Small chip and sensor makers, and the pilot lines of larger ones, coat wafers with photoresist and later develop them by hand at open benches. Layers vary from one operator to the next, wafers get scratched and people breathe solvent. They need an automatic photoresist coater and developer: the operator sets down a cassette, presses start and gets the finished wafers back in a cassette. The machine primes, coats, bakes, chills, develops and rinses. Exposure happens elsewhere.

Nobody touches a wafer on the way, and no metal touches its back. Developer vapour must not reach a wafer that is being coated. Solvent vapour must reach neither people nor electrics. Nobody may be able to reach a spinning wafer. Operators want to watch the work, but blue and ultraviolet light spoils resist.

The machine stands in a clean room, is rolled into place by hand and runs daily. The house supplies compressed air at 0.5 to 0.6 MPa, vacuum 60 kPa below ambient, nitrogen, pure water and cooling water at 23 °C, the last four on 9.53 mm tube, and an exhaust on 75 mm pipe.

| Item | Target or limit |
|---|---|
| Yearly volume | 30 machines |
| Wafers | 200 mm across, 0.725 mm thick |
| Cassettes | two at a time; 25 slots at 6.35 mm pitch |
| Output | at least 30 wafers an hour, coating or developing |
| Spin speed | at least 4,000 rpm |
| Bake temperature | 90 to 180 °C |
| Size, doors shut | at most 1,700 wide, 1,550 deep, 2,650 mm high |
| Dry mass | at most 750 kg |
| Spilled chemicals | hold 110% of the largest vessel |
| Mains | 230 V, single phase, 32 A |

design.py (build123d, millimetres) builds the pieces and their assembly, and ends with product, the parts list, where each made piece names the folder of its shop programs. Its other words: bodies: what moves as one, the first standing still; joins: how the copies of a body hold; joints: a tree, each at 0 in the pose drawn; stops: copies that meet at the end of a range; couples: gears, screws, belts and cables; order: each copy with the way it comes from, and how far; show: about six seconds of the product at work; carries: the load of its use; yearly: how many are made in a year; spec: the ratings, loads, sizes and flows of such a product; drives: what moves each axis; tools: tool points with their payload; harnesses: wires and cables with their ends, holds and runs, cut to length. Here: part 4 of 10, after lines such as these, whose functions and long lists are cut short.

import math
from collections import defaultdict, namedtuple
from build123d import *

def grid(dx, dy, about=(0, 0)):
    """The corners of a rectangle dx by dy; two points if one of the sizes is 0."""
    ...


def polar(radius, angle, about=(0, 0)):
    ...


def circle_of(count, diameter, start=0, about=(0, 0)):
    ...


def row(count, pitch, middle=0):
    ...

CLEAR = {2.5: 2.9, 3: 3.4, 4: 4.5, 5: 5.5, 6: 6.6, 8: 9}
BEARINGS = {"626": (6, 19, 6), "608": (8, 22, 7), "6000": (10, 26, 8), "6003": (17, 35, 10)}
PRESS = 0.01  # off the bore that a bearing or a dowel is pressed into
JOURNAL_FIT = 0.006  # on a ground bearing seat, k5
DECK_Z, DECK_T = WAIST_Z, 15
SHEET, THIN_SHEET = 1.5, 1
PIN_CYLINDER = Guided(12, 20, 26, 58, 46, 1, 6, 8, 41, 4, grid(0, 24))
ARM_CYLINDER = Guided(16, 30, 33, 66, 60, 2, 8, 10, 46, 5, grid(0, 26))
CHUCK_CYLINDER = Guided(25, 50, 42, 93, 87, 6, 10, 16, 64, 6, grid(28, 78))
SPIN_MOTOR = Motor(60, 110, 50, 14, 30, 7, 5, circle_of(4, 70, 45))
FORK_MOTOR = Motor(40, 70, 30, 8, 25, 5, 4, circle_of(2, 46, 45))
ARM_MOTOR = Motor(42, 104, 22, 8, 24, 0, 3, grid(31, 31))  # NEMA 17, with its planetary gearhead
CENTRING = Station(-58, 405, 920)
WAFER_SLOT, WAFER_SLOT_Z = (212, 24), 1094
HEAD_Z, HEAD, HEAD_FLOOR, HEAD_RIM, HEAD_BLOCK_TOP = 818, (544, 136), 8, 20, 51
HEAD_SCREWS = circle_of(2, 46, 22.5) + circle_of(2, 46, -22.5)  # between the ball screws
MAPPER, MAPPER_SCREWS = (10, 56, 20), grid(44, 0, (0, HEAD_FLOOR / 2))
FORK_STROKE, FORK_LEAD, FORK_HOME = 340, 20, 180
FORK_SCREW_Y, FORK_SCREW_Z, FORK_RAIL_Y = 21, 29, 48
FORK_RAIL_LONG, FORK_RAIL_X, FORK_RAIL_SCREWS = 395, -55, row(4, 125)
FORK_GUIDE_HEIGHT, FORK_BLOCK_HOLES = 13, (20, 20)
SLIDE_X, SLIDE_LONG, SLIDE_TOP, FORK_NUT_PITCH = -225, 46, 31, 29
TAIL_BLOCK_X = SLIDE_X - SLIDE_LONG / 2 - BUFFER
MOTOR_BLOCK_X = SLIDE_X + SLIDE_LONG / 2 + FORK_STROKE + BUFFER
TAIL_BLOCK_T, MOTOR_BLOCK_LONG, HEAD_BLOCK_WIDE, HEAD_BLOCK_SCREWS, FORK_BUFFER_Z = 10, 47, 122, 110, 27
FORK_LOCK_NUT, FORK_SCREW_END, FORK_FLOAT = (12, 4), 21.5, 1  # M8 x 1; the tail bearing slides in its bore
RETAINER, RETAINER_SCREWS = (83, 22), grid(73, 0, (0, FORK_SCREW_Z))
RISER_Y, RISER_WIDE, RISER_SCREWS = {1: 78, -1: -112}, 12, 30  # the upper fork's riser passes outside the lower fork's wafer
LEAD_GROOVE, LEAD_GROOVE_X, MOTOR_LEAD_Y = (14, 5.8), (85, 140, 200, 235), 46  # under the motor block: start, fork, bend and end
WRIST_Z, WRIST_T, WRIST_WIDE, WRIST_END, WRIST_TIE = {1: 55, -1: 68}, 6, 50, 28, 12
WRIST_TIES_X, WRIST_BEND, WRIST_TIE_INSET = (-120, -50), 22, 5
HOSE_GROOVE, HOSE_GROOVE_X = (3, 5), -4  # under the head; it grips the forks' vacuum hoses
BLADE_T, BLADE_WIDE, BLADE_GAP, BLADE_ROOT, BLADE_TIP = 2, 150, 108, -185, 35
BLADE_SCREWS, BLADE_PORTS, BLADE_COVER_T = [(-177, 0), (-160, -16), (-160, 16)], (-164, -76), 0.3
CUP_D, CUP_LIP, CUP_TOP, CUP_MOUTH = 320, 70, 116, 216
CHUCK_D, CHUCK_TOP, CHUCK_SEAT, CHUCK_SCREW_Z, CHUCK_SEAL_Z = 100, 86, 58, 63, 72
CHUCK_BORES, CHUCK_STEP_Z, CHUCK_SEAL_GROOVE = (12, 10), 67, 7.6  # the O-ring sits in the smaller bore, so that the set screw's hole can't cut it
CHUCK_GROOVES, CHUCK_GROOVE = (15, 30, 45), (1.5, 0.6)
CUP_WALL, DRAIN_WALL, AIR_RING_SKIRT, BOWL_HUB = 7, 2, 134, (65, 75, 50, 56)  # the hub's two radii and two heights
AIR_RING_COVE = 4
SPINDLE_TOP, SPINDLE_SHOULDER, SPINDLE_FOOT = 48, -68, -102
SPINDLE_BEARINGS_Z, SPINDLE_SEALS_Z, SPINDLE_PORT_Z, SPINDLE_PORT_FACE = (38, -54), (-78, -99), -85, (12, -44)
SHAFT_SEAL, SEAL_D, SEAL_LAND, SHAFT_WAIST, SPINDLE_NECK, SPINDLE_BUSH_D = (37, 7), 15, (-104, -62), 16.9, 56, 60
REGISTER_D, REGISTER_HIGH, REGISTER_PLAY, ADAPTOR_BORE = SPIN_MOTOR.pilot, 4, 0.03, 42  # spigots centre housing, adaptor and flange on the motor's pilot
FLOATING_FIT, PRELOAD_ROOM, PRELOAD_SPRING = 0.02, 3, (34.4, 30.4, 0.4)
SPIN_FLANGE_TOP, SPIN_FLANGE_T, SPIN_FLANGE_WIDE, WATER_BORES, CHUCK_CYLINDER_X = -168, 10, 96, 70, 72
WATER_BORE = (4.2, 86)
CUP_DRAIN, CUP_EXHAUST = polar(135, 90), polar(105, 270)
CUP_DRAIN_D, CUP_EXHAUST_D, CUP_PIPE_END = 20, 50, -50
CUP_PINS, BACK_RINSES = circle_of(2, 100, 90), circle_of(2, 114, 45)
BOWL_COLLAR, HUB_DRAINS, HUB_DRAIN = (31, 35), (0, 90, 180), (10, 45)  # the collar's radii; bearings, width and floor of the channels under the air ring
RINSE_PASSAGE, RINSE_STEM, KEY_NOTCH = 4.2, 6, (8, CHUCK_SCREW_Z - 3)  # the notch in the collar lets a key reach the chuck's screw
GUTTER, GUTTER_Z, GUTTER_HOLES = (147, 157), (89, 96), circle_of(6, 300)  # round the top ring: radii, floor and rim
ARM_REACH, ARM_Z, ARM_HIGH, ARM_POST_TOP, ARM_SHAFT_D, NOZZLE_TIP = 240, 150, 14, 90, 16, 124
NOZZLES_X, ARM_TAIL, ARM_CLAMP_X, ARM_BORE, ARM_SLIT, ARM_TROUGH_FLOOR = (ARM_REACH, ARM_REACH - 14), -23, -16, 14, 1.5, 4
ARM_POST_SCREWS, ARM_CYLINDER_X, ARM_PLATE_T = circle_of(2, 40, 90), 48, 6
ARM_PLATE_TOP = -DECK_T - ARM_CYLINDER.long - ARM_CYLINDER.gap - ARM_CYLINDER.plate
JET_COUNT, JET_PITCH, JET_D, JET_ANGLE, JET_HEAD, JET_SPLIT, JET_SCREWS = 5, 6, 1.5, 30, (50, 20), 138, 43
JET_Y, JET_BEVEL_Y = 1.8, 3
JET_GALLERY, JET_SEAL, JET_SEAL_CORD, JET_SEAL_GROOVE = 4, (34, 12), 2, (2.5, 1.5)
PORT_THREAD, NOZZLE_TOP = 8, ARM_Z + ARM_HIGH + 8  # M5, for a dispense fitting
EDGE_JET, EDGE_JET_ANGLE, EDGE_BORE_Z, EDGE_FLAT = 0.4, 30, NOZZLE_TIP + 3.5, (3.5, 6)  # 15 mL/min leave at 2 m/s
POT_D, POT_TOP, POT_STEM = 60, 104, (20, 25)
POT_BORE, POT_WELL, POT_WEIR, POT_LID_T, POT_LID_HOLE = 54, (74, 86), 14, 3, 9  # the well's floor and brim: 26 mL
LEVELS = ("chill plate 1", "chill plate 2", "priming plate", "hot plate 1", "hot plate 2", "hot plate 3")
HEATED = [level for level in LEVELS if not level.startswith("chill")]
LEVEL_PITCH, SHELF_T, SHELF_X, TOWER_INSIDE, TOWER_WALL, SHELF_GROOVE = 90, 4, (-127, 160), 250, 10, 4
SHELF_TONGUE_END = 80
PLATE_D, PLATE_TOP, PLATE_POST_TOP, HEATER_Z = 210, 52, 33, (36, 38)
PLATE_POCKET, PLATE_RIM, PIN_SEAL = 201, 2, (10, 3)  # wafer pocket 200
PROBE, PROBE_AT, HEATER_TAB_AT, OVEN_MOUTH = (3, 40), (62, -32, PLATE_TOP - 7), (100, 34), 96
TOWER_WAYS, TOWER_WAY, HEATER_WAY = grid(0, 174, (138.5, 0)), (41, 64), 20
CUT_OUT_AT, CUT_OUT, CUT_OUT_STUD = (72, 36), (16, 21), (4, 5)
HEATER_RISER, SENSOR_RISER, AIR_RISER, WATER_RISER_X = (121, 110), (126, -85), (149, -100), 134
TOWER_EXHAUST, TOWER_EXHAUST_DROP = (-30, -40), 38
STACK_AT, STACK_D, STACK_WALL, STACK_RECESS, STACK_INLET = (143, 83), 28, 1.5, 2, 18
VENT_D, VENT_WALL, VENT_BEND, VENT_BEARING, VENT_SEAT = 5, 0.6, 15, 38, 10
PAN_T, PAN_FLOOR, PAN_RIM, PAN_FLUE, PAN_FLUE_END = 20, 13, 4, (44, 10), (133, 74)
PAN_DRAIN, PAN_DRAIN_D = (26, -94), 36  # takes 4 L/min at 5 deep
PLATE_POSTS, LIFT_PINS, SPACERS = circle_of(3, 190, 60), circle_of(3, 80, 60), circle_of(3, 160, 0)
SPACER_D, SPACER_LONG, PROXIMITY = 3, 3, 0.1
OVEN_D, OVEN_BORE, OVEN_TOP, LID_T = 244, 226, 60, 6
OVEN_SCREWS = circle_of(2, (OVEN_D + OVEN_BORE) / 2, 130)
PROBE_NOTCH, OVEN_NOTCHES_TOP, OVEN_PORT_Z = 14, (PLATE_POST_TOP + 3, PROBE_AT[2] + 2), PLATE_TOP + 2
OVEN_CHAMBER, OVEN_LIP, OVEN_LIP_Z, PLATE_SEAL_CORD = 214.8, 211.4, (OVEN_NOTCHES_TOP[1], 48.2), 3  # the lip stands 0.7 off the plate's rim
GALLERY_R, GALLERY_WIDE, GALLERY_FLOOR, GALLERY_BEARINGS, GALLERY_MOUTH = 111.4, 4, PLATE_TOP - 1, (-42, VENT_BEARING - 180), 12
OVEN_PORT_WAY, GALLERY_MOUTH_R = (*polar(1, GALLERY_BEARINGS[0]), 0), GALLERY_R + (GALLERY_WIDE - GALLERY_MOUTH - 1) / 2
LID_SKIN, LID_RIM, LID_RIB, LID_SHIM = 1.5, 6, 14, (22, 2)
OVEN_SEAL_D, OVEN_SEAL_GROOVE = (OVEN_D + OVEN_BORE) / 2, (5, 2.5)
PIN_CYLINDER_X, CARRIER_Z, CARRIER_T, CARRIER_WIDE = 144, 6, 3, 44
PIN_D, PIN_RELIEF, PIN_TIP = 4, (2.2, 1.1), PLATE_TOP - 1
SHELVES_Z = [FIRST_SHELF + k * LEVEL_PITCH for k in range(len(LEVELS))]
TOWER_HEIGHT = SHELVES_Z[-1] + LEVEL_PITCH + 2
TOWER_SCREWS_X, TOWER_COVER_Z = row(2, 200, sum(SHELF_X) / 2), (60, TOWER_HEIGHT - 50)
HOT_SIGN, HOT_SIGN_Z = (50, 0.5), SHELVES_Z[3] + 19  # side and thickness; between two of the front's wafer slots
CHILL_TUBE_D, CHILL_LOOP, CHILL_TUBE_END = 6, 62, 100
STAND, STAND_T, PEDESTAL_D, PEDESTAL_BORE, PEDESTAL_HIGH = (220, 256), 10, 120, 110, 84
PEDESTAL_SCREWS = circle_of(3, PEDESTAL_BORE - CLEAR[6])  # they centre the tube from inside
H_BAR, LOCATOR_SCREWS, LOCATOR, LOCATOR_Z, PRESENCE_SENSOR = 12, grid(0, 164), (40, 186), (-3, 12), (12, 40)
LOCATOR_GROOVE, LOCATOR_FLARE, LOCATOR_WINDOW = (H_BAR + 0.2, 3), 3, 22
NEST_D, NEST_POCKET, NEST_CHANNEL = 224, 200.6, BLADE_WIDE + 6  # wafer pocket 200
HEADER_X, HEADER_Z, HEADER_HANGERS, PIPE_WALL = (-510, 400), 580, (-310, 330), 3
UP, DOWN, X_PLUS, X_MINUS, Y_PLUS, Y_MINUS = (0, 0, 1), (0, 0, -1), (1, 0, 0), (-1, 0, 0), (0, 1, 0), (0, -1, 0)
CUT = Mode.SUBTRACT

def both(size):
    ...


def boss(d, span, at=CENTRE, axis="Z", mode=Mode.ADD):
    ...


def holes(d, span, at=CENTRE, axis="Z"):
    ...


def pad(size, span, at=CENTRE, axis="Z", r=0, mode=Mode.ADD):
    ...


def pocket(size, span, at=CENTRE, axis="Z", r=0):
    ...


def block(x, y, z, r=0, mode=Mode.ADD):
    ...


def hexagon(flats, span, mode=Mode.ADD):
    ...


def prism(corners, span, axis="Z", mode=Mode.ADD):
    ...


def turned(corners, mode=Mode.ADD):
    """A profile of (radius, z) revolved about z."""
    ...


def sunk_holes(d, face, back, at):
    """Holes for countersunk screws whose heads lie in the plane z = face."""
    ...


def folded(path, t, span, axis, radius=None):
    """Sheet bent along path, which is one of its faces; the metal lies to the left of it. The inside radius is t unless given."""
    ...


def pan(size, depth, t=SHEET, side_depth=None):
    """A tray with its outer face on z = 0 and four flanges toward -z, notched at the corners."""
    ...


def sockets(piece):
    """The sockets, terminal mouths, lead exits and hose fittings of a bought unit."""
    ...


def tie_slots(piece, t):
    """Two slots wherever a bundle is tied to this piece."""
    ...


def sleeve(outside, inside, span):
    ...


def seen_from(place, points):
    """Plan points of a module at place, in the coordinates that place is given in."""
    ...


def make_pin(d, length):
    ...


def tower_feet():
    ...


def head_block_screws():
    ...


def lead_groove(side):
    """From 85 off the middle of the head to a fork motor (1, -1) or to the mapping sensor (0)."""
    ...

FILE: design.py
def make_head_base():
    with BuildPart() as part:
        pad(HEAD, (0, HEAD_RIM), r=3)
        pocket((HEAD[0] - 6, HEAD[1] - 6), (HEAD_FLOOR, HEAD_RIM), r=4.5)
        holes(20, (0, HEAD_FLOOR))
        pocket((HOSE_GROOVE[0], HEAD[1]), (0, HOSE_GROOVE[1]), [(HOSE_GROOVE_X, 0)])
        sunk_holes(4, HEAD_FLOOR, 0, HEAD_SCREWS)
        sunk_holes(4, 0, HEAD_FLOOR, head_block_screws())
        holes(3, (0, HEAD_FLOOR), [(FORK_RAIL_X + x, s * FORK_RAIL_Y) for x in FORK_RAIL_SCREWS for s in (-1, 1)])
        holes(3, (HEAD[0] / 2 - 9, HEAD[0] / 2), MAPPER_SCREWS, "X")
        with BuildSketch(Plane.XY.offset(HEAD_FLOOR)):
            for groove in map(lead_groove, (-1, 0, 1)):
                for a, b in zip(groove, groove[1:]):
                    SlotCenterPoint((Vector(a) + Vector(b)) / 2, b, LEAD_GROOVE[0])
        extrude(amount=-LEAD_GROOVE[1], mode=CUT)
        holes(5, (HEAD[0] / 2 - 9, HEAD[0] / 2), [(0, HEAD_FLOOR - LEAD_GROOVE[1] / 2)], "X")
        tie_slots("Head base", HEAD_FLOOR)
    return part.part


def make_mapping_sensor():
    """Looks along x at the edges of the wafers in a cassette."""
    deep, wide, high = MAPPER
    with BuildPart() as part:
        block((0, deep), both(wide), (0, high), r=1.5)
        pocket((30, 6), (deep - 1, deep), [(0, high - 6)], "X")
        holes(CLEAR[3], (0, deep), MAPPER_SCREWS, "X")
    return part.part


def head_block(x):
    """A cross block of the head, tapped for the base below, the cover above and a buffer for each fork."""
    block(x, both(HEAD_BLOCK_WIDE), (HEAD_FLOOR, HEAD_BLOCK_TOP))
    for span in ((HEAD_FLOOR, HEAD_FLOOR + 10), (HEAD_BLOCK_TOP - 10, HEAD_BLOCK_TOP)):
        holes(4, span, grid(0, HEAD_BLOCK_SCREWS, (sum(x) / 2, 0)))
    holes(4, both(2 * TAIL_BLOCK_T), grid(2 * FORK_RAIL_Y, 0, (0, FORK_BUFFER_Z)), "X")


def make_head_tail_block():
    screws = grid(2 * FORK_SCREW_Y, 0, (0, FORK_SCREW_Z))
    with BuildPart() as part:
        head_block((-TAIL_BLOCK_T, 0))
        holes(BEARINGS["626"][1] + FLOATING_FIT, (-BEARINGS["626"][2] - FORK_FLOAT, 0), screws, "X")
        holes(14, (-TAIL_BLOCK_T, 0), screws, "X")
    return part.part


def make_head_motor_block():
    screws, long = grid(2 * FORK_SCREW_Y, 0, (0, FORK_SCREW_Z)), MOTOR_BLOCK_LONG
    with BuildPart() as part:
        head_block((0, long))
        block((9, long - 8), both(84), (HEAD_FLOOR, HEAD_BLOCK_TOP), r=6.5, mode=CUT)
        holes(22 - PRESS, (0, 7), screws, "X")
        holes(17, (0, 9), screws, "X")
        holes(3, (0, 6), RETAINER_SCREWS, "X")
        holes(FORK_MOTOR.pilot, (long - 10, long), screws, "X")
        holes(4, (long - 12, long), [p for at in screws for p in seen_from(Pos(*at), FORK_MOTOR.holes)], "X")
    return part.part


def make_bearing_retainer():
    """Clamps the outer rings of both fixed bearings into the motor block."""
    with BuildPart() as part:
        pad(RETAINER, (0, SHEET), [(0, FORK_SCREW_Z)], r=3)
        holes(18, (0, SHEET), grid(2 * FORK_SCREW_Y, 0, (0, FORK_SCREW_Z)))
        holes(CLEAR[3], (0, SHEET), RETAINER_SCREWS)
    return part.part


def make_fork_lock_nut():
    d, high = FORK_LOCK_NUT
    with BuildPart() as part:
        boss(d, (0, high))
        holes(8, (0, high))
        pocket((2, 2), (high / 2, high), circle_of(4, d))
    return part.part


def make_head_cover():
    with BuildPart() as part:
        pan(HEAD, HEAD_BLOCK_TOP - HEAD_RIM, THIN_SHEET, side_depth=HEAD_BLOCK_TOP - SLIDE_TOP - 1)
        holes(CLEAR[4], (-THIN_SHEET, 0), head_block_screws())
    return part.part


def make_fork_ball_screw():
    """Along z from the face of the tail block."""
    long = MOTOR_BLOCK_X - TAIL_BLOCK_X
    nut = long + BEARINGS["608"][2] + FORK_LOCK_NUT[1]
    with BuildPart() as part:
        turned([(0, -7), (3, -7), (3, 0), (5, 0), (5, long), (4, long), (4, nut), (3, nut), (3, long + FORK_SCREW_END), (0, long + FORK_SCREW_END)])
    return part.part


def make_fork_ball_nut():
    with BuildPart() as part:
        turned([(5.05, -28), (9.98, -28), (9.98, 0), (18.5, 0), (18.5, 5), (5.05, 5)])
        pocket((10, 40), (0, 5), grid(34, 0))
        holes(CLEAR[3], (0, 5), grid(0, FORK_NUT_PITCH))
    return part.part

def fork_slide(side):
    """Holds the ball nut, sits on the guide block and reaches out through the cover's slit."""
    seat, edge = HEAD_FLOOR + FORK_GUIDE_HEIGHT, abs(RISER_Y[side]) + RISER_WIDE / 2
    section = [(8, 10), (34, 10), (34, seat), (edge, seat), (edge, SLIDE_TOP), (34, SLIDE_TOP), (34, 48), (8, 48)]
    nut, guide = (side * FORK_SCREW_Y, FORK_SCREW_Z), grid(*FORK_BLOCK_HOLES, (0, side * FORK_RAIL_Y))
    with BuildPart() as part:
        prism([(side * y, z) for y, z in section], both(SLIDE_LONG), "X")
        holes(20, both(SLIDE_LONG), [nut], "X")
        holes(3, (SLIDE_LONG / 2 - 8, SLIDE_LONG / 2), grid(0, FORK_NUT_PITCH, nut), "X")
        holes(CLEAR[3], (seat, SLIDE_TOP), guide)
        holes(6.2, (SLIDE_TOP - 3.5, SLIDE_TOP), guide)
        holes(4, (seat, SLIDE_TOP), grid(RISER_SCREWS, 0, (0, RISER_Y[side])))
    return part.part


def make_lower_fork_slide():
    return fork_slide(1)


def make_upper_fork_slide():
    return fork_slide(-1)


def fork_riser(side):
    with BuildPart() as part:
        pad((SLIDE_LONG, RISER_WIDE), (0, WRIST_Z[side] - SLIDE_TOP), r=3)
        holes(CLEAR[4], (0, WRIST_Z[side] - SLIDE_TOP), grid(RISER_SCREWS, 0))
    return part.part


def make_lower_fork_riser():
    return fork_riser(1)


def make_upper_fork_riser():
    return fork_riser(-1)


def fork_wrist(side):
    rear, front = SLIDE_X - SLIDE_LONG / 2, SLIDE_X + SLIDE_LONG / 2
    edge, half = RISER_Y[side] + side * RISER_WIDE / 2, side * WRIST_WIDE / 2
    with BuildPart() as part:
        prism([(rear, -half, 8), (WRIST_END, -half, 3), (WRIST_END, half, 3), (front, half, 15), (front, edge, 3), (rear, edge, 3)], (0, WRIST_T))
        sunk_holes(4, WRIST_T, 0, grid(RISER_SCREWS, 0, (SLIDE_X, RISER_Y[side])))
        holes(3, (0, WRIST_T), seen_from(Pos(FORK_HOME, 0), BLADE_SCREWS))
        holes(4, (0, WRIST_T), [(front - WRIST_TIE_INSET, y) for y in (RISER_Y[side] - side * WRIST_TIE, half + side * (WRIST_BEND + 2))])  # for the vacuum hose's ties
        holes(4, (0, WRIST_T), [(x, half - side * WRIST_TIE_INSET) for x in (front + WRIST_BEND + 2, *WRIST_TIES_X)])
        holes(2, (WRIST_T / 2 - 1.5, WRIST_T), [(FORK_HOME + BLADE_PORTS[0], 0)])
        holes(2.5, (-side * 2, half), [(FORK_HOME + BLADE_PORTS[0], WRIST_T / 2)], "Y")
        holes(3, (half - side * 6, half), [(FORK_HOME + BLADE_PORTS[0], WRIST_T / 2)], "Y")  # M3 vacuum port
    return part.part


def make_lower_fork_wrist():
    return fork_wrist(1)


def make_upper_fork_wrist():
    return fork_wrist(-1)


def make_fork_blade():
    """About the wafer's middle. A channel in the underside leads from the wrist to the suction recess."""
    flank = [(BLADE_ROOT, WRIST_WIDE / 2, 3), (-130, WRIST_WIDE / 2, 30), (-65, BLADE_WIDE / 2, 30), (BLADE_TIP, BLADE_WIDE / 2, 8), (BLADE_TIP, BLADE_GAP / 2, 8), (-58, BLADE_GAP / 2, 45)]
    middle, long = [(sum(BLADE_PORTS) / 2, 0)], BLADE_PORTS[1] - BLADE_PORTS[0]
    with BuildPart() as part:
        prism([(x, -y, r) for x, y, r in flank] + flank[::-1], (0, BLADE_T))
        holes(CLEAR[3], (0, BLADE_T), BLADE_SCREWS)
        pocket((long + 10.2, 10.2), (0, BLADE_COVER_T), middle, r=4)
        pocket((long + 4, 4), (0, 1), middle, r=1.5)
        holes(2, (0, BLADE_T), [(BLADE_PORTS[1], 0)])
        pocket((14, 44), (BLADE_T - 0.3, BLADE_T), [(BLADE_PORTS[1], 0)], r=6)
    return part.part


def make_blade_cover():
    with BuildPart() as part:
        pad((BLADE_PORTS[1] - BLADE_PORTS[0] + 10, 10), (0, BLADE_COVER_T), [(sum(BLADE_PORTS) / 2, 0)], r=4)
        holes(2, (0, BLADE_COVER_T), [(BLADE_PORTS[0], 0)])
    return part.part


# ---------------------------------------------------------------- spin units
def make_spindle_housing():
    """The upper bearing locates the shaft; the lower one floats under its spring, and passes freely through the seals' bore."""
    upper, lower, outside = SPINDLE_BEARINGS_Z[0], SPINDLE_BEARINGS_Z[1], BEARINGS["6003"][1]
    seat, floating, seals, neck = (outside - PRESS) / 2, (outside + FLOATING_FIT) / 2, SHAFT_SEAL[0] / 2, SPINDLE_NECK / 2
    spigot, end, spring = (REGISTER_D - REGISTER_PLAY) / 2, SPINDLE_FOOT - REGISTER_HIGH, lower + 10 + PRELOAD_ROOM
    with BuildPart() as part:
        turned([(seals + 1, end), (spigot, end), (spigot, SPINDLE_FOOT), (45, SPINDLE_FOOT), (45, SPINDLE_SHOULDER), (neck, SPINDLE_SHOULDER), (neck, SPINDLE_TOP - 2), (neck - 2, SPINDLE_TOP),
                (seat, SPINDLE_TOP), (seat, upper), (15, upper), (15, spring), (floating, spring), (floating, lower - 1), (seals, lower - 3), (seals, end + 2)])
        holes(5, (SPINDLE_FOOT, SPINDLE_FOOT + 22), SPIN_MOTOR.holes)
        holes(5, (-45, 0), [(0, SPINDLE_PORT_Z)], "X")  # M5 vacuum port, between the two seals
        holes(SPINDLE_PORT_FACE[0], (-46, SPINDLE_PORT_FACE[1]), [(0, SPINDLE_PORT_Z)], "X")
    return part.part


def make_spindle_bush():
    """Guides the housing in the deck, close under the chuck. Its bore closes as it is pressed in."""
    bore, seat = SPINDLE_NECK / 2 + 0.15, SPINDLE_BUSH_D / 2 + 0.04
    with BuildPart() as part:
        turned([(bore, -DECK_T - 2), (seat + 3, -DECK_T - 2), (seat + 3, -DECK_T), (seat, -DECK_T), (seat, -1.5), (seat - 0.5, 0), (bore, 0)])
    return part.part


def make_preload_spring():
    """Three waves, drawn 0.2 into the bearing's outer ring."""
    outside, inside, t = PRELOAD_SPRING
    swing = (PRELOAD_ROOM + 0.2 - t) / 2
    with BuildPart() as part:
        for start in range(0, 360, 120):
            sections = []
            for angle in range(start, start + 121, 10):
                level = PRELOAD_ROOM - t / 2 - swing * (1 - math.cos(math.radians(3 * angle)))
                with BuildSketch(Plane((*polar((outside + inside) / 4, angle), level), polar(1, angle), polar(1, angle + 90))) as section:
                    Rectangle((outside - inside) / 2, t)
                sections.append(section.sketch)
            loft(sections, ruled=True)
    return part.part


def make_spindle_shaft():
    """The land that the two vacuum seals run on is hardened to 58 HRC and ground."""
    upper, lower = SPINDLE_BEARINGS_Z[0], SPINDLE_BEARINGS_Z[1] + 10
    groove, top, seat = (CHUCK_SEAL_Z - 1, CHUCK_SEAL_Z + 1), CHUCK_TOP - 10, (BEARINGS["6003"][0] + JOURNAL_FIT) / 2
    neck, nose = (d / 2 - 0.02 for d in CHUCK_BORES)
    with BuildPart() as part:
        turned([(0, -144), (7, -144), (7, SEAL_LAND[0] - 2), *[(SEAL_D / 2, z) for z in SEAL_LAND], (8.5, SEAL_LAND[1]), (8.5, lower - 11.5), (7.7, lower - 11.5), (7.7, lower - 10), (seat, lower - 10), (seat, lower),
                (SHAFT_WAIST / 2, lower), (SHAFT_WAIST / 2, upper), (seat, upper), (seat, upper + 10), (10.5, upper + 10), (10.5, upper + 15), (8, upper + 15), (8, CHUCK_SEAT),
                (neck, CHUCK_SEAT), (neck, CHUCK_STEP_Z), (nose, CHUCK_STEP_Z + 1), (nose, groove[0]), *[(CHUCK_SEAL_GROOVE / 2, z) for z in groove], (nose, groove[1]), (nose, top - 1), (nose - 0.6, top), (0, top)])
        block((5.5, 7), both(10), (CHUCK_SCREW_Z - 3, CHUCK_SCREW_Z + 3), mode=CUT)
        holes(4, (SPINDLE_PORT_Z - 3, top))
        holes(3, both(16), [(0, SPINDLE_PORT_Z)], "X")
    return part.part


def make_shaft_seal():
    """Its open side is +z, and faces the air."""
    r, high = SHAFT_SEAL[0] / 2 + 0.1, SHAFT_SEAL[1]
    with BuildPart() as part:
        turned([(8, 0), (r, 0), (r, high), (r - 2, high), (r - 2, 2), (9.5, 2), (9.5, 5.5), (8, 5.5), (7.3, 4.5)])
    return part.part


def make_o_ring(bore, cord):
    with BuildPart() as part:
        Torus((bore + cord) / 2, cord / 2)
    return part.part


def make_motor_adaptor():
    low, high, bore, recess, spigot = SPIN_FLANGE_TOP, SPINDLE_FOOT, ADAPTOR_BORE / 2, REGISTER_D / 2, (REGISTER_D - REGISTER_PLAY) / 2
    with BuildPart() as part:
        turned([(bore, low - REGISTER_HIGH), (spigot, low - REGISTER_HIGH), (spigot, low), (45, low), (45, high), (recess, high), (recess, high - REGISTER_HIGH - 1), (bore, high - REGISTER_HIGH - 1)])
        holes(36, both(90), [(0, low + 22)], "Y")  # reaches the coupling's screws
        holes(CLEAR[5], (low, high), SPIN_MOTOR.holes)
    return part.part


def make_spin_motor_flange():
    """Cooling water runs round three sides of the pilot, and keeps the motor's heat from the chuck."""
    through, half, way, level = (-SPIN_FLANGE_T, 0), SPIN_FLANGE_WIDE / 2, WATER_BORES / 2, -SPIN_FLANGE_T / 2
    with BuildPart() as part:
        block((-half, CHUCK_CYLINDER_X + 24), both(2 * half), through, r=8)
        holes(SPIN_MOTOR.pilot, through)
        holes(CLEAR[5], through, SPIN_MOTOR.holes)
        holes(CLEAR[6], through, seen_from(Pos(CHUCK_CYLINDER_X, 0), CHUCK_CYLINDER.holes))
        for d, deep in (WATER_BORE, (5, 7)):  # M5 for two fittings and a plug
            holes(d, (half - deep, half), grid(2 * way, 0, (0, level)), "Y")
            holes(d, (-half, deep - half), [(-way, level)], "X")
    return part.part


def make_spin_chuck():
    r, top, (wide, deep), (neck, nose) = CHUCK_D / 2, CHUCK_TOP, CHUCK_GROOVE, (d / 2 for d in CHUCK_BORES)
    with BuildPart() as part:
        turned([(neck + 0.5, CHUCK_SEAT), (14, CHUCK_SEAT), (14, top - 11), (r, top - 4), (r, top), (1.5, top), (1.5, top - 9),
                (nose, top - 9), (nose, CHUCK_STEP_Z + 3), (neck, CHUCK_STEP_Z + 0.5), (neck, CHUCK_SEAT + 1)])
        for ring in CHUCK_GROOVES:
            turned([(ring - wide / 2, top - deep), (ring + wide / 2, top - deep), (ring + wide / 2, top), (ring - wide / 2, top)], CUT)
        pocket((2 * CHUCK_GROOVES[-1], wide), (top - deep, top))
        pocket((wide, 2 * CHUCK_GROOVES[-1]), (top - deep, top))
        holes(4, (0, 15), [(0, CHUCK_SCREW_Z)], "X")
    return part.part


def make_bowl():
    """The chuck overhangs the collar round the spindle; what the back rinse drops on the hub runs out under the air ring."""
    r, (spigot, hub, seat, top), (bore, collar) = CUP_D / 2, BOWL_HUB, BOWL_COLLAR
    with BuildPart() as part:
        turned([(bore, 0), (r, 0), (r, CUP_LIP), (r - CUP_WALL / 2, CUP_LIP), (r - CUP_WALL / 2, CUP_LIP + 4), (r - CUP_WALL, CUP_LIP + 4), (r - CUP_WALL, 8, 4), (r - 40, 8),
                (hub, 12, 4), (hub, seat), (spigot, seat), (spigot, top), (collar, top), (collar, CUP_LIP + 4), (bore, CUP_LIP + 4)])
        with BuildSketch(Plane.XY.offset(HUB_DRAIN[1])) as channels:
            for angle in HUB_DRAINS:
                with Locations(polar((collar + hub) / 2 + 6, angle)):
                    SlotCenterToCenter(hub - collar, HUB_DRAIN[0], angle)
        extrude(channels.sketch, top - HUB_DRAIN[1], mode=CUT)
        pocket((20, KEY_NOTCH[0]), (KEY_NOTCH[1], CUP_LIP + 4), [(collar, 0)])
        holes(CUP_DRAIN_D, (0, 14), [CUP_DRAIN])
        holes(CUP_EXHAUST_D, (0, 14), [CUP_EXHAUST])
        holes(6.2, (0, 8), CUP_PINS)
        holes(RINSE_PASSAGE, (0, top), BACK_RINSES)
        for z in (0, top - PORT_THREAD):  # M5: the hose's fitting below, the nozzle above
            holes(5, (z, z + PORT_THREAD), BACK_RINSES)
    return part.part


def make_drain_pipe():
    return sleeve(CUP_DRAIN_D, CUP_DRAIN_D - 2 * DRAIN_WALL, (CUP_PIPE_END, 8))


def make_exhaust_pipe():
    """Stands above the bowl's floor, so that no liquid enters it."""
    return sleeve(CUP_EXHAUST_D, CUP_EXHAUST_D - 2 * PIPE_WALL, (CUP_PIPE_END, 38))


def make_air_ring():
    (spigot, hub, seat, _), skirt, cove = BOWL_HUB, AIR_RING_SKIRT, AIR_RING_COVE
    with BuildPart() as part:
        turned([(spigot + 0.2, seat), (hub, seat), (hub, 66, cove), (102, 66, cove), (skirt, 49, cove), (skirt, 30), (skirt + 5, 30), (skirt + 5, 54, 6), (97, CHUCK_TOP - 4), (93, CHUCK_TOP - 4), (88, 72), (spigot + 0.2, 72)])
    return part.part


def make_top_ring():
    """What drips on it gathers in the gutter and falls into the bowl."""
    r, mouth, (inner, outer), (floor, rim) = CUP_D / 2, CUP_MOUTH / 2, GUTTER, GUTTER_Z
    with BuildPart() as part:
        turned([(r - 3.3, CUP_LIP), (r, CUP_LIP), (r, rim), (outer, rim), (outer, floor, 1), (inner, floor), (mouth + 8, CUP_TOP - 7), (mouth + 8, CUP_TOP, 2), (mouth, CUP_TOP, 2), (mouth, CUP_TOP - 10),
                (r - 7, CUP_LIP + 10), (r - 7, CUP_LIP + 4.2), (r - 3.3, CUP_LIP + 4.2)])
        holes(5, (CUP_LIP, floor), GUTTER_HOLES)
    return part.part


def make_back_rinse_nozzle():
    """Screwed into the bowl's hub, on which its shoulder seals."""
    seat = BOWL_HUB[-1]
    with BuildPart() as part:
        turned([(1, seat - RINSE_STEM), (2.5, seat - RINSE_STEM), (2.5, seat - 1.5), (2, seat - 1.5), (2, seat), (4.5, seat), (4.5, 70), (1.5, 78), (0.5, 78), (0.5, 71.3), (1, 71)])
    return part.part


# ---------------------------------------------------------------- nozzle arms
def make_arm_post():
    with BuildPart() as part:
        turned([(9, 0), (26, 0), (26, 8), (14, 8, 1), (14, ARM_POST_TOP - 1), (13, ARM_POST_TOP), (9, ARM_POST_TOP)])
        holes(CLEAR[4], (0, 8), ARM_POST_SCREWS)
    return part.part


def make_arm_motor_plate():
    through = (-ARM_PLATE_T, 0)
    with BuildPart() as part:
        block((-24, ARM_CYLINDER_X + 15), both(48), through, r=4)
        holes(ARM_MOTOR.pilot, through)
        holes(CLEAR[3], through, ARM_MOTOR.holes)
        holes(CLEAR[5], through, seen_from(Pos(ARM_CYLINDER_X, 0), ARM_CYLINDER.holes))
    return part.part


def make_arm_shaft():
    r, tail, top = ARM_SHAFT_D / 2, ARM_PLATE_TOP + 20, ARM_Z + ARM_HIGH
    with BuildPart() as part:
        turned([(0, tail), (4, tail), (4, tail + 12), (r - 1, tail + 12), (r, tail + 14), (r, ARM_Z), (ARM_BORE / 2, ARM_Z), (ARM_BORE / 2, top - 0.5), (ARM_BORE / 2 - 0.5, top), (0, top)])
    return part.part


def make_nozzle_arm():
    span = (0, ARM_HIGH)
    with BuildPart() as part:
        prism([(ARM_TAIL, -12, 3), (16, -12, 10), (40, -8, 10), (ARM_REACH + 10, -8, 3), (ARM_REACH + 10, 8, 3), (40, 8, 10), (16, 12, 10), (ARM_TAIL, 12, 3)], span)
        holes(ARM_BORE, span)
        block((ARM_TAIL, 0), both(ARM_SLIT), span, mode=CUT)
        holes(CLEAR[4], (0, 12), [(ARM_CLAMP_X, ARM_HIGH / 2)], "Y")
        holes(4, (-12, 0), [(ARM_CLAMP_X, ARM_HIGH / 2)], "Y")
        block((24, NOZZLES_X[1] - 12), both(10), (ARM_TROUGH_FLOOR, ARM_HIGH), r=4.5, mode=CUT)  # the tubes lie in this trough
        holes(8, span, [(x, 0) for x in NOZZLES_X])
        holes(4, (0, 8), [(x, ARM_HIGH / 2) for x in NOZZLES_X], "Y")
    return part.part


def make_nozzle():
    collar, port = ARM_Z + ARM_HIGH, NOZZLE_TOP - PORT_THREAD + 1
    with BuildPart() as part:
        turned([(0.75, NOZZLE_TIP), (1.5, NOZZLE_TIP), (3.98, NOZZLE_TIP + 10), (3.98, collar), (6, collar), (6, NOZZLE_TOP),
                (2.5, NOZZLE_TOP), (2.5, port), (1.5, port - 0.6), (1.5, NOZZLE_TIP + 17), (0.75, NOZZLE_TIP + 16.55)])
    return part.part


def make_edge_nozzle():
    """Its fine jet slants toward +y, off the wafer's edge; the set screw's flat keeps it so."""
    collar, port, slant, (flat, high) = ARM_Z + ARM_HIGH, NOZZLE_TOP - PORT_THREAD + 1, math.radians(EDGE_JET_ANGLE), EDGE_FLAT
    with BuildPart() as part:
        turned([(0, NOZZLE_TIP), (3.98, NOZZLE_TIP + 3.98 * math.tan(slant)), (3.98, collar), (6, collar), (6, NOZZLE_TOP),
                (2.5, NOZZLE_TOP), (2.5, port), (2, port - 0.3), (2, EDGE_BORE_Z), (0, EDGE_BORE_Z)])
        block(both(8), (flat, 4), row(2, high, ARM_Z + ARM_HIGH / 2), mode=CUT)
        with Locations(Pos(0, 0, EDGE_BORE_Z) * Rot(EDGE_JET_ANGLE, 0, 0)):
            Cylinder(EDGE_JET / 2, 7, mode=CUT)
    return part.part


def jet_seal_line():
    with BuildSketch() as outline:
        RectangleRounded(*JET_SEAL, 5)
    return outline.wire()


def make_developer_head_seal():
    line = jet_seal_line()
    with BuildPart() as part:
        with BuildSketch(Plane(line @ 0, z_dir=line % 0)):
            Circle(JET_SEAL_CORD / 2)
        sweep(path=line)
    return part.part


def make_developer_head_top():
    top, (wide, deep) = NOZZLE_TOP, JET_SEAL_GROOVE
    with BuildPart() as part:
        pad(JET_HEAD, (JET_SPLIT, ARM_Z), r=6)
        boss(7.96, (ARM_Z, top))
        holes(4, (JET_SPLIT, top))
        holes(5, (top - PORT_THREAD, top))
        holes(3, (JET_SPLIT, ARM_Z), grid(JET_SCREWS, 0))
        with BuildSketch(Plane.XY.offset(JET_SPLIT)):
            for side, mode in ((wide, Mode.ADD), (-wide, CUT)):
                RectangleRounded(JET_SEAL[0] + side, JET_SEAL[1] + side, 5 + side / 2, mode=mode)
        extrude(amount=deep, mode=CUT)
    return part.part


def make_developer_head_jets():
    """A gallery feeds five slanted jets, which leave square through a bevel."""
    under, edge = NOZZLE_TIP + 4, JET_HEAD[1] / 2
    with BuildPart() as part:
        pad(JET_HEAD, (under, JET_SPLIT), r=6)
        prism([(JET_BEVEL_Y, under), (edge, under), (edge, under + (edge - JET_BEVEL_Y) * math.tan(math.radians(JET_ANGLE)))], both(JET_HEAD[0]), "X", CUT)
        pocket((JET_COUNT * JET_PITCH, 6), (JET_SPLIT - JET_GALLERY, JET_SPLIT), r=2.5)
        with Locations(*[Pos(x, JET_Y, JET_SPLIT - JET_GALLERY) * Rot(JET_ANGLE, 0, 0) for x in row(JET_COUNT, JET_PITCH)]):
            with Locations((0, 0, -4)):
                Cylinder(JET_D / 2, 10, mode=CUT)
        holes(CLEAR[3], (NOZZLE_TIP, JET_SPLIT), grid(JET_SCREWS, 0))
    return part.part


def make_park_pot():
    """A shot from the parked edge nozzle fills the well. The standpipe takes its overflow, and the resist nozzle's purge, down the threaded stem."""
    r, bore, (stem, long), (floor, brim) = POT_D / 2, POT_BORE / 2, POT_STEM, POT_WELL
    with BuildPart() as part:
        turned([(3, -40), (5, -40), (5, -long), (stem / 2, -long), (stem / 2, 0), (15, 0), (15, POT_TOP - 44), (r, POT_TOP - 34), (r, POT_TOP),
                (bore, POT_TOP), (bore, floor), (POT_WEIR / 2, floor), (POT_WEIR / 2, brim), (3, brim)])
    return part.part


def make_pot_lid():
    """Keeps the solvent's vapour round both tips."""
    with BuildPart() as part:
        turned([(0, -POT_LID_T), (POT_BORE / 2 - 0.5, -POT_LID_T), (POT_BORE / 2 + 0.04, 1 - POT_LID_T), (POT_BORE / 2 + 0.04, 0), (POT_D / 2, 0), (POT_D / 2, POT_LID_T), (0, POT_LID_T)])
        holes(POT_LID_HOLE, both(2 * POT_LID_T), [(x - ARM_REACH, 0) for x in NOZZLES_X])
    return part.part


# ---------------------------------------------------------------- thermal tower
def make_tower_wall():
    """About its own middle, grooved on the side toward -y."""
    long, middle = SHELF_X[1] - SHELF_X[0], sum(SHELF_X) / 2
    with BuildPart() as part:
        pad((long, TOWER_WALL), (0, TOWER_HEIGHT))
        pocket((2 * SHELF_GROOVE, SHELF_T + 0.2), both(long), [(-TOWER_WALL / 2, z + SHELF_T / 2 + 0.1) for z in SHELVES_Z], "X")
        for span in ((0, 14), (TOWER_HEIGHT - 14, TOWER_HEIGHT)):
            holes(5, span, [(x - middle, 0) for x in TOWER_SCREWS_X])
        for end in (-1, 1):
            holes(4, (end * long / 2, end * (long / 2 - 10)), [(0, z) for z in TOWER_COVER_Z], "X")
    return part.part


def make_tower_top():
    with BuildPart() as part:
        block(SHELF_X, both(TOWER_INSIDE + 2 * TOWER_WALL + 4), (0, SHELF_T), r=2)
        holes(CLEAR[5], (0, SHELF_T), tower_feet())
        holes(STACK_D + 0.4, (0, STACK_RECESS), [STACK_AT])
    return part.part


def make_tower_pan():
    """Its basin catches what a water union loses, keeps it from both cable ways, and drains to the drip pan. The flue in its underside joins the stack to the exhaust pipe."""
    front, back, side = SHELF_X[0] + 0.5, SHELF_X[1] - 0.5, TOWER_INSIDE / 2 - 0.5
    way_x, way_y = TOWER_WAYS[0][0] - TOWER_WAY[0] / 2, TOWER_WAYS[0][1] + TOWER_WAY[1] / 2
    dry_x, dry_y, edge = HEATER_RISER[0] - HEATER_WAY / 2 - PAN_RIM, STACK_AT[1] - STACK_D / 2 - 3, side - PAN_RIM
    with BuildPart() as part:
        prism([(front, -side), (way_x, -side), (way_x, way_y, 8), (back, way_y), (back, side), (front, side)], (0, PAN_T))
        prism([(x, y, 7) for x, y in ((0, -edge), (way_x - PAN_RIM, -edge), (way_x - PAN_RIM, way_y + PAN_RIM), (back - PAN_RIM, way_y + PAN_RIM),
                                      (back - PAN_RIM, dry_y), (dry_x, dry_y), (dry_x, edge), (0, edge))], (PAN_FLOOR, PAN_T), mode=CUT)
        with BuildSketch() as flue:
            SlotCenterPoint((Vector(TOWER_EXHAUST) + Vector(PAN_FLUE_END)) / 2, PAN_FLUE_END, PAN_FLUE[0])
        extrude(flue.sketch, PAN_FLUE[1], mode=CUT)
        holes(STACK_D - 2 * STACK_WALL, (0, PAN_T), [STACK_AT])
        holes(STACK_D + 0.1, (PAN_FLOOR, PAN_T), [STACK_AT])
        holes(HEATER_WAY, (0, PAN_T), [HEATER_RISER])
        holes(PAN_DRAIN_D, (0, PAN_T), [PAN_DRAIN])
    return part.part


def vent_heights():
    return [z + OVEN_PORT_Z for level, z in zip(LEVELS, SHELVES_Z) if level in HEATED]


def make_exhaust_stack():
    """Each oven's vent slides into it as the shelf goes home, and gives about 8 L/min at 150 Pa. The tower's own air enters at the top, away from the chill plates."""
    span = (PAN_FLOOR, TOWER_HEIGHT + STACK_RECESS - 0.5)
    with BuildPart() as part:
        boss(STACK_D, span)
        holes(STACK_D - 2 * STACK_WALL, span)
        holes(VENT_D + 1, (-STACK_D, 0), [(0, z) for z in vent_heights()], "X")
        holes(STACK_INLET, (-STACK_D, 0), [(0, TOWER_HEIGHT - 16)], "X")
    return part.part


def tower_cover():
    block(both(TOWER_INSIDE + 2 * TOWER_WALL), (1, TOWER_HEIGHT + SHELF_T), (0, SHEET), r=2)
    holes(CLEAR[4], (0, SHEET), [(x, z) for x in both(TOWER_INSIDE + TOWER_WALL) for z in TOWER_COVER_Z])


def make_tower_front():
    with BuildPart() as part:
        tower_cover()
        pocket((WAFER_SLOT[0], 18), (0, SHEET), [(0, z + PIN_TIP + PIN_CYLINDER.stroke) for z in SHELVES_Z], r=3)
    return part.part


def make_hot_surface_sign():
    """A triangle about its own middle, with three lines that rise from a plate."""
    side, t = HOT_SIGN
    with BuildPart() as part:
        prism([(*polar(side / math.sqrt(3), angle), 3) for angle in (-150, -30, 90)], (0, t))
        pocket((2, 11), (t - 0.2, t), [(x, 1) for x in row(3, 5)], r=0.9)
        pocket((20, 2), (t - 0.2, t), [(0, -8)], r=0.9)
    return part.part


def make_tower_back():
    with BuildPart() as part:
        tower_cover()
    return part.part


def pin_cylinder_screws():
    return seen_from(Pos(PIN_CYLINDER_X, 0), PIN_CYLINDER.holes)


def make_thermal_shelf():
    """Its short tongues leave the grooves before it meets the robot's head. Leads, tubes and exhaust air run down beside its tail."""
    (front, back), tongue, side, tail = SHELF_X, TOWER_INSIDE / 2 + SHELF_GROOVE - 0.2, TOWER_INSIDE / 2 - 5, TOWER_WAYS[1][1] - TOWER_WAY[1] / 2
    flank = [(front, tongue, 3), (SHELF_TONGUE_END, tongue, 3), (SHELF_TONGUE_END + 10, side, 8), (back - 50, side, 3), (back - 50, tail, 8), (back, tail, 3)]
    with BuildPart() as part:
        prism([(x, -y, r) for x, y, r in flank] + flank[::-1], (0, SHELF_T))
        sunk_holes(4, 0, SHELF_T, PLATE_POSTS + OVEN_SCREWS + pin_cylinder_screws())
    return part.part


def thermal_plate(underside):
    """The rim's cone leads the wafer into its pocket, and keeps it from skating on the air film."""
    r, seat, rim = PLATE_D / 2, PLATE_POCKET / 2, PLATE_TOP + PLATE_RIM
    turned([(0, underside), (r, underside), (r, rim - 0.5), (r - 0.5, rim), (seat + PLATE_RIM, rim), (seat, PLATE_TOP), (0, PLATE_TOP)])
    holes(PIN_D + 1, (underside, PLATE_TOP), LIFT_PINS)
    holes(4, (underside, PLATE_TOP - 6), PLATE_POSTS)
    holes(SPACER_D, (PLATE_TOP + PROXIMITY - SPACER_LONG, PLATE_TOP), SPACERS)
    holes(SPACER_D - 0.2, (PLATE_TOP - SPACER_LONG - 2, PLATE_TOP), SPACERS)  # the reamer's pilot
    holes(PROBE[0] + 0.1, (PROBE_AT[0], PLATE_D / 2), [PROBE_AT[1:]], "X")
    with Locations(Plane(PROBE_AT, z_dir=X_MINUS)):
        Cone((PROBE[0] + 0.1) / 2, 0, 0.3 * PROBE[0], align=(Align.CENTER, Align.CENTER, Align.MIN), mode=CUT)


def make_hot_plate():
    with BuildPart() as part:
        thermal_plate(HEATER_Z[1])
        holes(CUT_OUT_STUD[0], (HEATER_Z[1], PLATE_TOP - 6), [CUT_OUT_AT])
        holes(PIN_SEAL[0], (HEATER_Z[1], HEATER_Z[1] + PIN_SEAL[1]), LIFT_PINS)  # the priming plate has seals in these
    return part.part


def make_chill_plate():
    r, half = CHILL_LOOP, CHILL_TUBE_D / 2
    with BuildPart() as part:
        thermal_plate(PLATE_POST_TOP)
        with BuildSketch(Plane.XY.offset(PLATE_POST_TOP)):
            with Locations((PLATE_D / 2, 0)):
                SlotCenterToCenter(PLATE_D, 2 * (r + half) + 0.1)
                SlotCenterToCenter(PLATE_D, 2 * (r - half) - 0.1, mode=CUT)
        extrude(amount=CHILL_TUBE_D, mode=CUT)
    return part.part


def chill_loop():
    r = CHILL_LOOP
    with BuildLine() as loop:
        Line((CHILL_TUBE_END, r), (0, r))
        ThreePointArc((0, r), (-r, 0), (0, -r))
        Line((0, -r), (CHILL_TUBE_END, -r))
    return loop.wire()


def make_chill_tube():
    path = chill_loop()
    with BuildPart() as part:
        with BuildSketch(Plane.YZ.offset(CHILL_TUBE_END)):
            with Locations((CHILL_LOOP, 0)):
                Circle(CHILL_TUBE_D / 2)
                Circle(CHILL_TUBE_D / 2 - 1, mode=CUT)
        sweep(path=path)
    return part.part


def heater_disc(span):
    with BuildPart() as part:
        boss(PLATE_D - 6, span)
        holes(CLEAR[4], span, PLATE_POSTS)
        holes(8, span, LIFT_PINS)
        holes(CUT_OUT[0] + 2, span, [CUT_OUT_AT])
    return part.part


def make_heater():
    x, y = HEATER_TAB_AT
    with BuildPart() as part:
        add(heater_disc(HEATER_Z))
        block((x - 10, x + 5), (y - 4, y + 4), HEATER_Z)
        block((x - 1, x + 5), (y - 4, y + 4), (HEATER_Z[0] - 10, HEATER_Z[0]))
    return part.part


def make_heater_clamp():
    return heater_disc((PLATE_POST_TOP, HEATER_Z[0]))


def make_thermal_cut_out():
    """Its cap lies on the plate's underside, at z = 0; the reset button is below."""
    d, high = CUT_OUT
    with BuildPart() as part:
        boss(CUT_OUT_STUD[0], (0, CUT_OUT_STUD[1]))
        boss(d, (-high, 0))
        hexagon(d + 1, (-12, -7))
        boss(4, (-high - 3, -high))
    return part.part


def make_plate_post():
    return sleeve(12, CLEAR[4], (SHELF_T, PLATE_POST_TOP))


def make_proximity_spacer():
    with BuildPart() as part:
        boss(SPACER_D + 0.06, (0, SPACER_LONG))
    return part.part


def oven_wall():
    """The lip parts the wafer's chamber from the room under the plate, into which the mouth opens."""
    (under, ledge), chamber, lip = OVEN_LIP_Z, OVEN_CHAMBER / 2, OVEN_LIP / 2
    turned([(OVEN_BORE / 2, SHELF_T), (OVEN_D / 2, SHELF_T), (OVEN_D / 2, OVEN_TOP), (chamber, OVEN_TOP), (chamber, ledge), (lip, ledge), (lip, under), (OVEN_BORE / 2, under)])
    block((0, OVEN_D), both(OVEN_MOUTH), (SHELF_T, OVEN_NOTCHES_TOP[0]), mode=CUT)
    pocket((OVEN_D, PROBE_NOTCH), (SHELF_T, OVEN_NOTCHES_TOP[1]), [(OVEN_D / 2, PROBE_AT[1])])
    oven_port(VENT_D + 0.1, VENT_BEARING, 0)
    holes(4, (SHELF_T, SHELF_T + 10), OVEN_SCREWS)


def oven_port(d, bearing, start):
    with BuildSketch(Plane((*polar(start, bearing), OVEN_PORT_Z), z_dir=polar(1, bearing))) as port:
        Circle(d / 2)
    extrude(port.sketch, OVEN_D, mode=CUT)


def vent_corners():
    y = STACK_AT[1]
    return [(*at, OVEN_PORT_Z) for at in (polar(OVEN_D / 2 - VENT_SEAT, VENT_BEARING), (y / math.tan(math.radians(VENT_BEARING)), y), (STACK_AT[0] - STACK_D / 4, y))]


def make_oven_vent():
    corners = vent_corners()
    with BuildPart() as part:
        with BuildLine() as way:
            FilletPolyline(*corners, radius=VENT_BEND)
        with BuildSketch(Plane(corners[0], z_dir=polar(1, VENT_BEARING))):
            Circle(VENT_D / 2)
            Circle(VENT_D / 2 - VENT_WALL, mode=CUT)
        sweep(path=way.wire())
    return part.part


def make_oven_ring():
    """Air enters all round the plate's rim, sweeps the wafer and leaves by the vent."""
    with BuildPart() as part:
        oven_wall()
    return part.part


def gallery_line():
    first, last = GALLERY_BEARINGS
    with BuildLine() as line:
        CenterArc((0, 0), GALLERY_R, last, first - last + 2)
    return line.wire()


def make_priming_ring():
    """Sealed to plate and lid. The gallery under the lid leads the vapour from its M5 inlet to the side opposite the vent."""
    (inner, outer), floor, line = row(2, OVEN_SEAL_GROOVE[0], OVEN_SEAL_D / 2), OVEN_TOP - OVEN_SEAL_GROOVE[1], gallery_line()
    with BuildPart() as part:
        oven_wall()
        turned([(inner, floor), (outer, floor), (outer, OVEN_TOP), (inner, OVEN_TOP)], CUT)
        with BuildSketch(Plane.XY.offset(GALLERY_FLOOR)) as gallery:
            SlotArc(line, GALLERY_WIDE)
        extrude(gallery.sketch, OVEN_TOP - GALLERY_FLOOR, mode=CUT)
        with BuildSketch(Plane.XY.offset(OVEN_PORT_Z)) as mouth:
            with Locations(polar(GALLERY_MOUTH_R, GALLERY_BEARINGS[1])):
                Circle(GALLERY_MOUTH / 2)
        extrude(mouth.sketch, OVEN_TOP - OVEN_PORT_Z, mode=CUT)
        oven_port(5, GALLERY_BEARINGS[0], GALLERY_R)
    return part.part


def make_oven_seal():
    """Its foot grips in the groove. The thin lip stands 2 proud when free, and the lid folds it down with about 5 N."""
    (inner, outer), deep = row(2, OVEN_SEAL_GROOVE[0] + 0.6, OVEN_SEAL_D / 2), OVEN_SEAL_GROOVE[1]
    with BuildPart() as part:
        turned([(inner, -deep), (outer, -deep), (outer, 1 - deep), (inner + 1, 1 - deep), (outer - 0.6, 0), (outer - 0.7, 0.3), (inner, 1.2 - deep)])
    return part.part


def make_pin_seal():
    r, high, pin = PIN_SEAL[0] / 2 + 0.1, PIN_SEAL[1], PIN_D / 2
    with BuildPart() as part:
        turned([(pin + 0.5, 0), (r, 0), (r, high), (r - 1, high), (r - 1, 1), (pin + 1.1, 1), (pin + 0.5, high - 0.3), (pin - 0.2, high - 0.6)])
    return part.part

def make_oven_lid():
    """Pocketed to 0.3 kg: with the pin carrier it hangs 0.5 N m on the cylinder's guide. Its tab lies on an insulating shim."""
    span = (OVEN_TOP, OVEN_TOP + LID_T)
    with BuildPart() as part:
        with BuildSketch(Plane.XY.offset(OVEN_TOP)) as outline:
            Circle(OVEN_D / 2)
            Rectangle(PIN_CYLINDER_X + 11, CARRIER_WIDE, align=(Align.MIN, Align.CENTER))
            fillet([v for v in outline.vertices() if v.X > 0], 6)
        extrude(amount=LID_T)
        with BuildSketch(Plane.XY.offset(OVEN_TOP + LID_SKIN)) as pockets:
            Circle(OVEN_D / 2 - LID_RIM)
            Rectangle(OVEN_D, LID_RIB, mode=CUT)
            fillet(pockets.vertices(), 12)
        extrude(pockets.sketch, LID_T, mode=CUT)
        block((OVEN_D / 2 + 2, OVEN_D), both(OVEN_D), (OVEN_TOP, OVEN_TOP + LID_SHIM[1]), mode=CUT)
        sunk_holes(4, span[1], span[0], pin_cylinder_screws())
    return part.part


def make_lid_shim():
    with BuildPart() as part:
        pad((LID_SHIM[0], CARRIER_WIDE), (0, LID_SHIM[1]), r=2)
        holes(CLEAR[4], (0, LID_SHIM[1]), PIN_CYLINDER.holes)
    return part.part


def make_pin_carrier():
    """Hangs from the cylinder's plate and reaches under the thermal plate."""
    riser, span = OVEN_D / 2 + 5, (CARRIER_Z, CARRIER_Z + CARRIER_T)
    with BuildPart() as part:
        folded([(0, CARRIER_Z), (riser, CARRIER_Z), (riser, OVEN_TOP - CARRIER_T), (PIN_CYLINDER_X + 11, OVEN_TOP - CARRIER_T)], CARRIER_T, both(CARRIER_WIDE), "Y")
        boss(96, span)
        holes(56, span)
        holes(3, span, LIFT_PINS)
        holes(CLEAR[4], (OVEN_TOP - CARRIER_T, OVEN_TOP), pin_cylinder_screws())
    return part.part


def make_lift_pin():
    seat, (neck, long) = CARRIER_Z + CARRIER_T, PIN_RELIEF
    with BuildPart() as part:
        turned([(0, CARRIER_Z - 1), (1.5, CARRIER_Z - 1), (1.5, seat - long), (neck / 2, seat - long), (neck / 2, seat),
                (PIN_D / 2, seat), (PIN_D / 2, PIN_TIP - 3), (0.8, PIN_TIP), (0, PIN_TIP)])
    return part.part


# ---------------------------------------------------------------- stands, cassette and wafer
def make_pedestal():
    return sleeve(PEDESTAL_D, PEDESTAL_BORE, (0, PEDESTAL_HIGH))


def make_cassette_stand():
    with BuildPart() as part:
        pad(STAND, (-STAND_T, 0), r=12)
        holes(CLEAR[6], (-STAND_T, 0), PEDESTAL_SCREWS)
        holes(11, (-6.5, 0), PEDESTAL_SCREWS)
        pocket((LOCATOR[0], LOCATOR[1] + 0.5), (LOCATOR_Z[0], 0), r=4)
        holes(4, (-STAND_T, 0), LOCATOR_SCREWS)
        holes(PRESENCE_SENSOR[0], (-STAND_T, 0))
    return part.part


def make_presence_sensor():
    with BuildPart() as part:
        add(make_pin(*PRESENCE_SENSOR))
        sockets("Presence sensor")
    return part.part


def make_cassette_locator():
    """Sits in a pocket of the stand. Its flared groove takes the H-bar, and its ends guide the cassette's walls; the presence sensor looks through its middle."""
    half, floor, flare, (foot, top) = LOCATOR_GROOVE[0] / 2, LOCATOR_GROOVE[1], LOCATOR_FLARE, LOCATOR_Z
    with BuildPart() as part:
        pad((LOCATOR[0] - 0.1, LOCATOR[1] - 0.1), LOCATOR_Z, r=5)
        prism([(-half, floor), (half, floor), (half, top - flare), (half + flare, top), (-half - flare, top), (-half, top - flare)], both(LOCATOR[1]), "Y", CUT)
        sunk_holes(4, floor, foot, LOCATOR_SCREWS)
        holes(LOCATOR_WINDOW, LOCATOR_Z)
    return part.part


def make_centring_nest():
    """The wafer slides down the cone into the pocket; the fork passes through the channel below it."""
    seat, r = CENTRING.z - DECK_Z - PEDESTAL_HIGH, NEST_POCKET / 2
    with BuildPart() as part:
        turned([(0, 0), (NEST_D / 2, 0), (NEST_D / 2, seat + 9), (r + 4, seat + 9), (r, seat + 1.5), (r, seat), (r - 5, seat), (r - 5, STAND_T), (0, STAND_T)])
        block((-NEST_D / 2, 0), both(NEST_CHANNEL), (STAND_T, seat + 9), mode=CUT)
        holes(CLEAR[6], (0, STAND_T), PEDESTAL_SCREWS)
        holes(11, (STAND_T - 6.5, STAND_T), PEDESTAL_SCREWS)
    return part.part
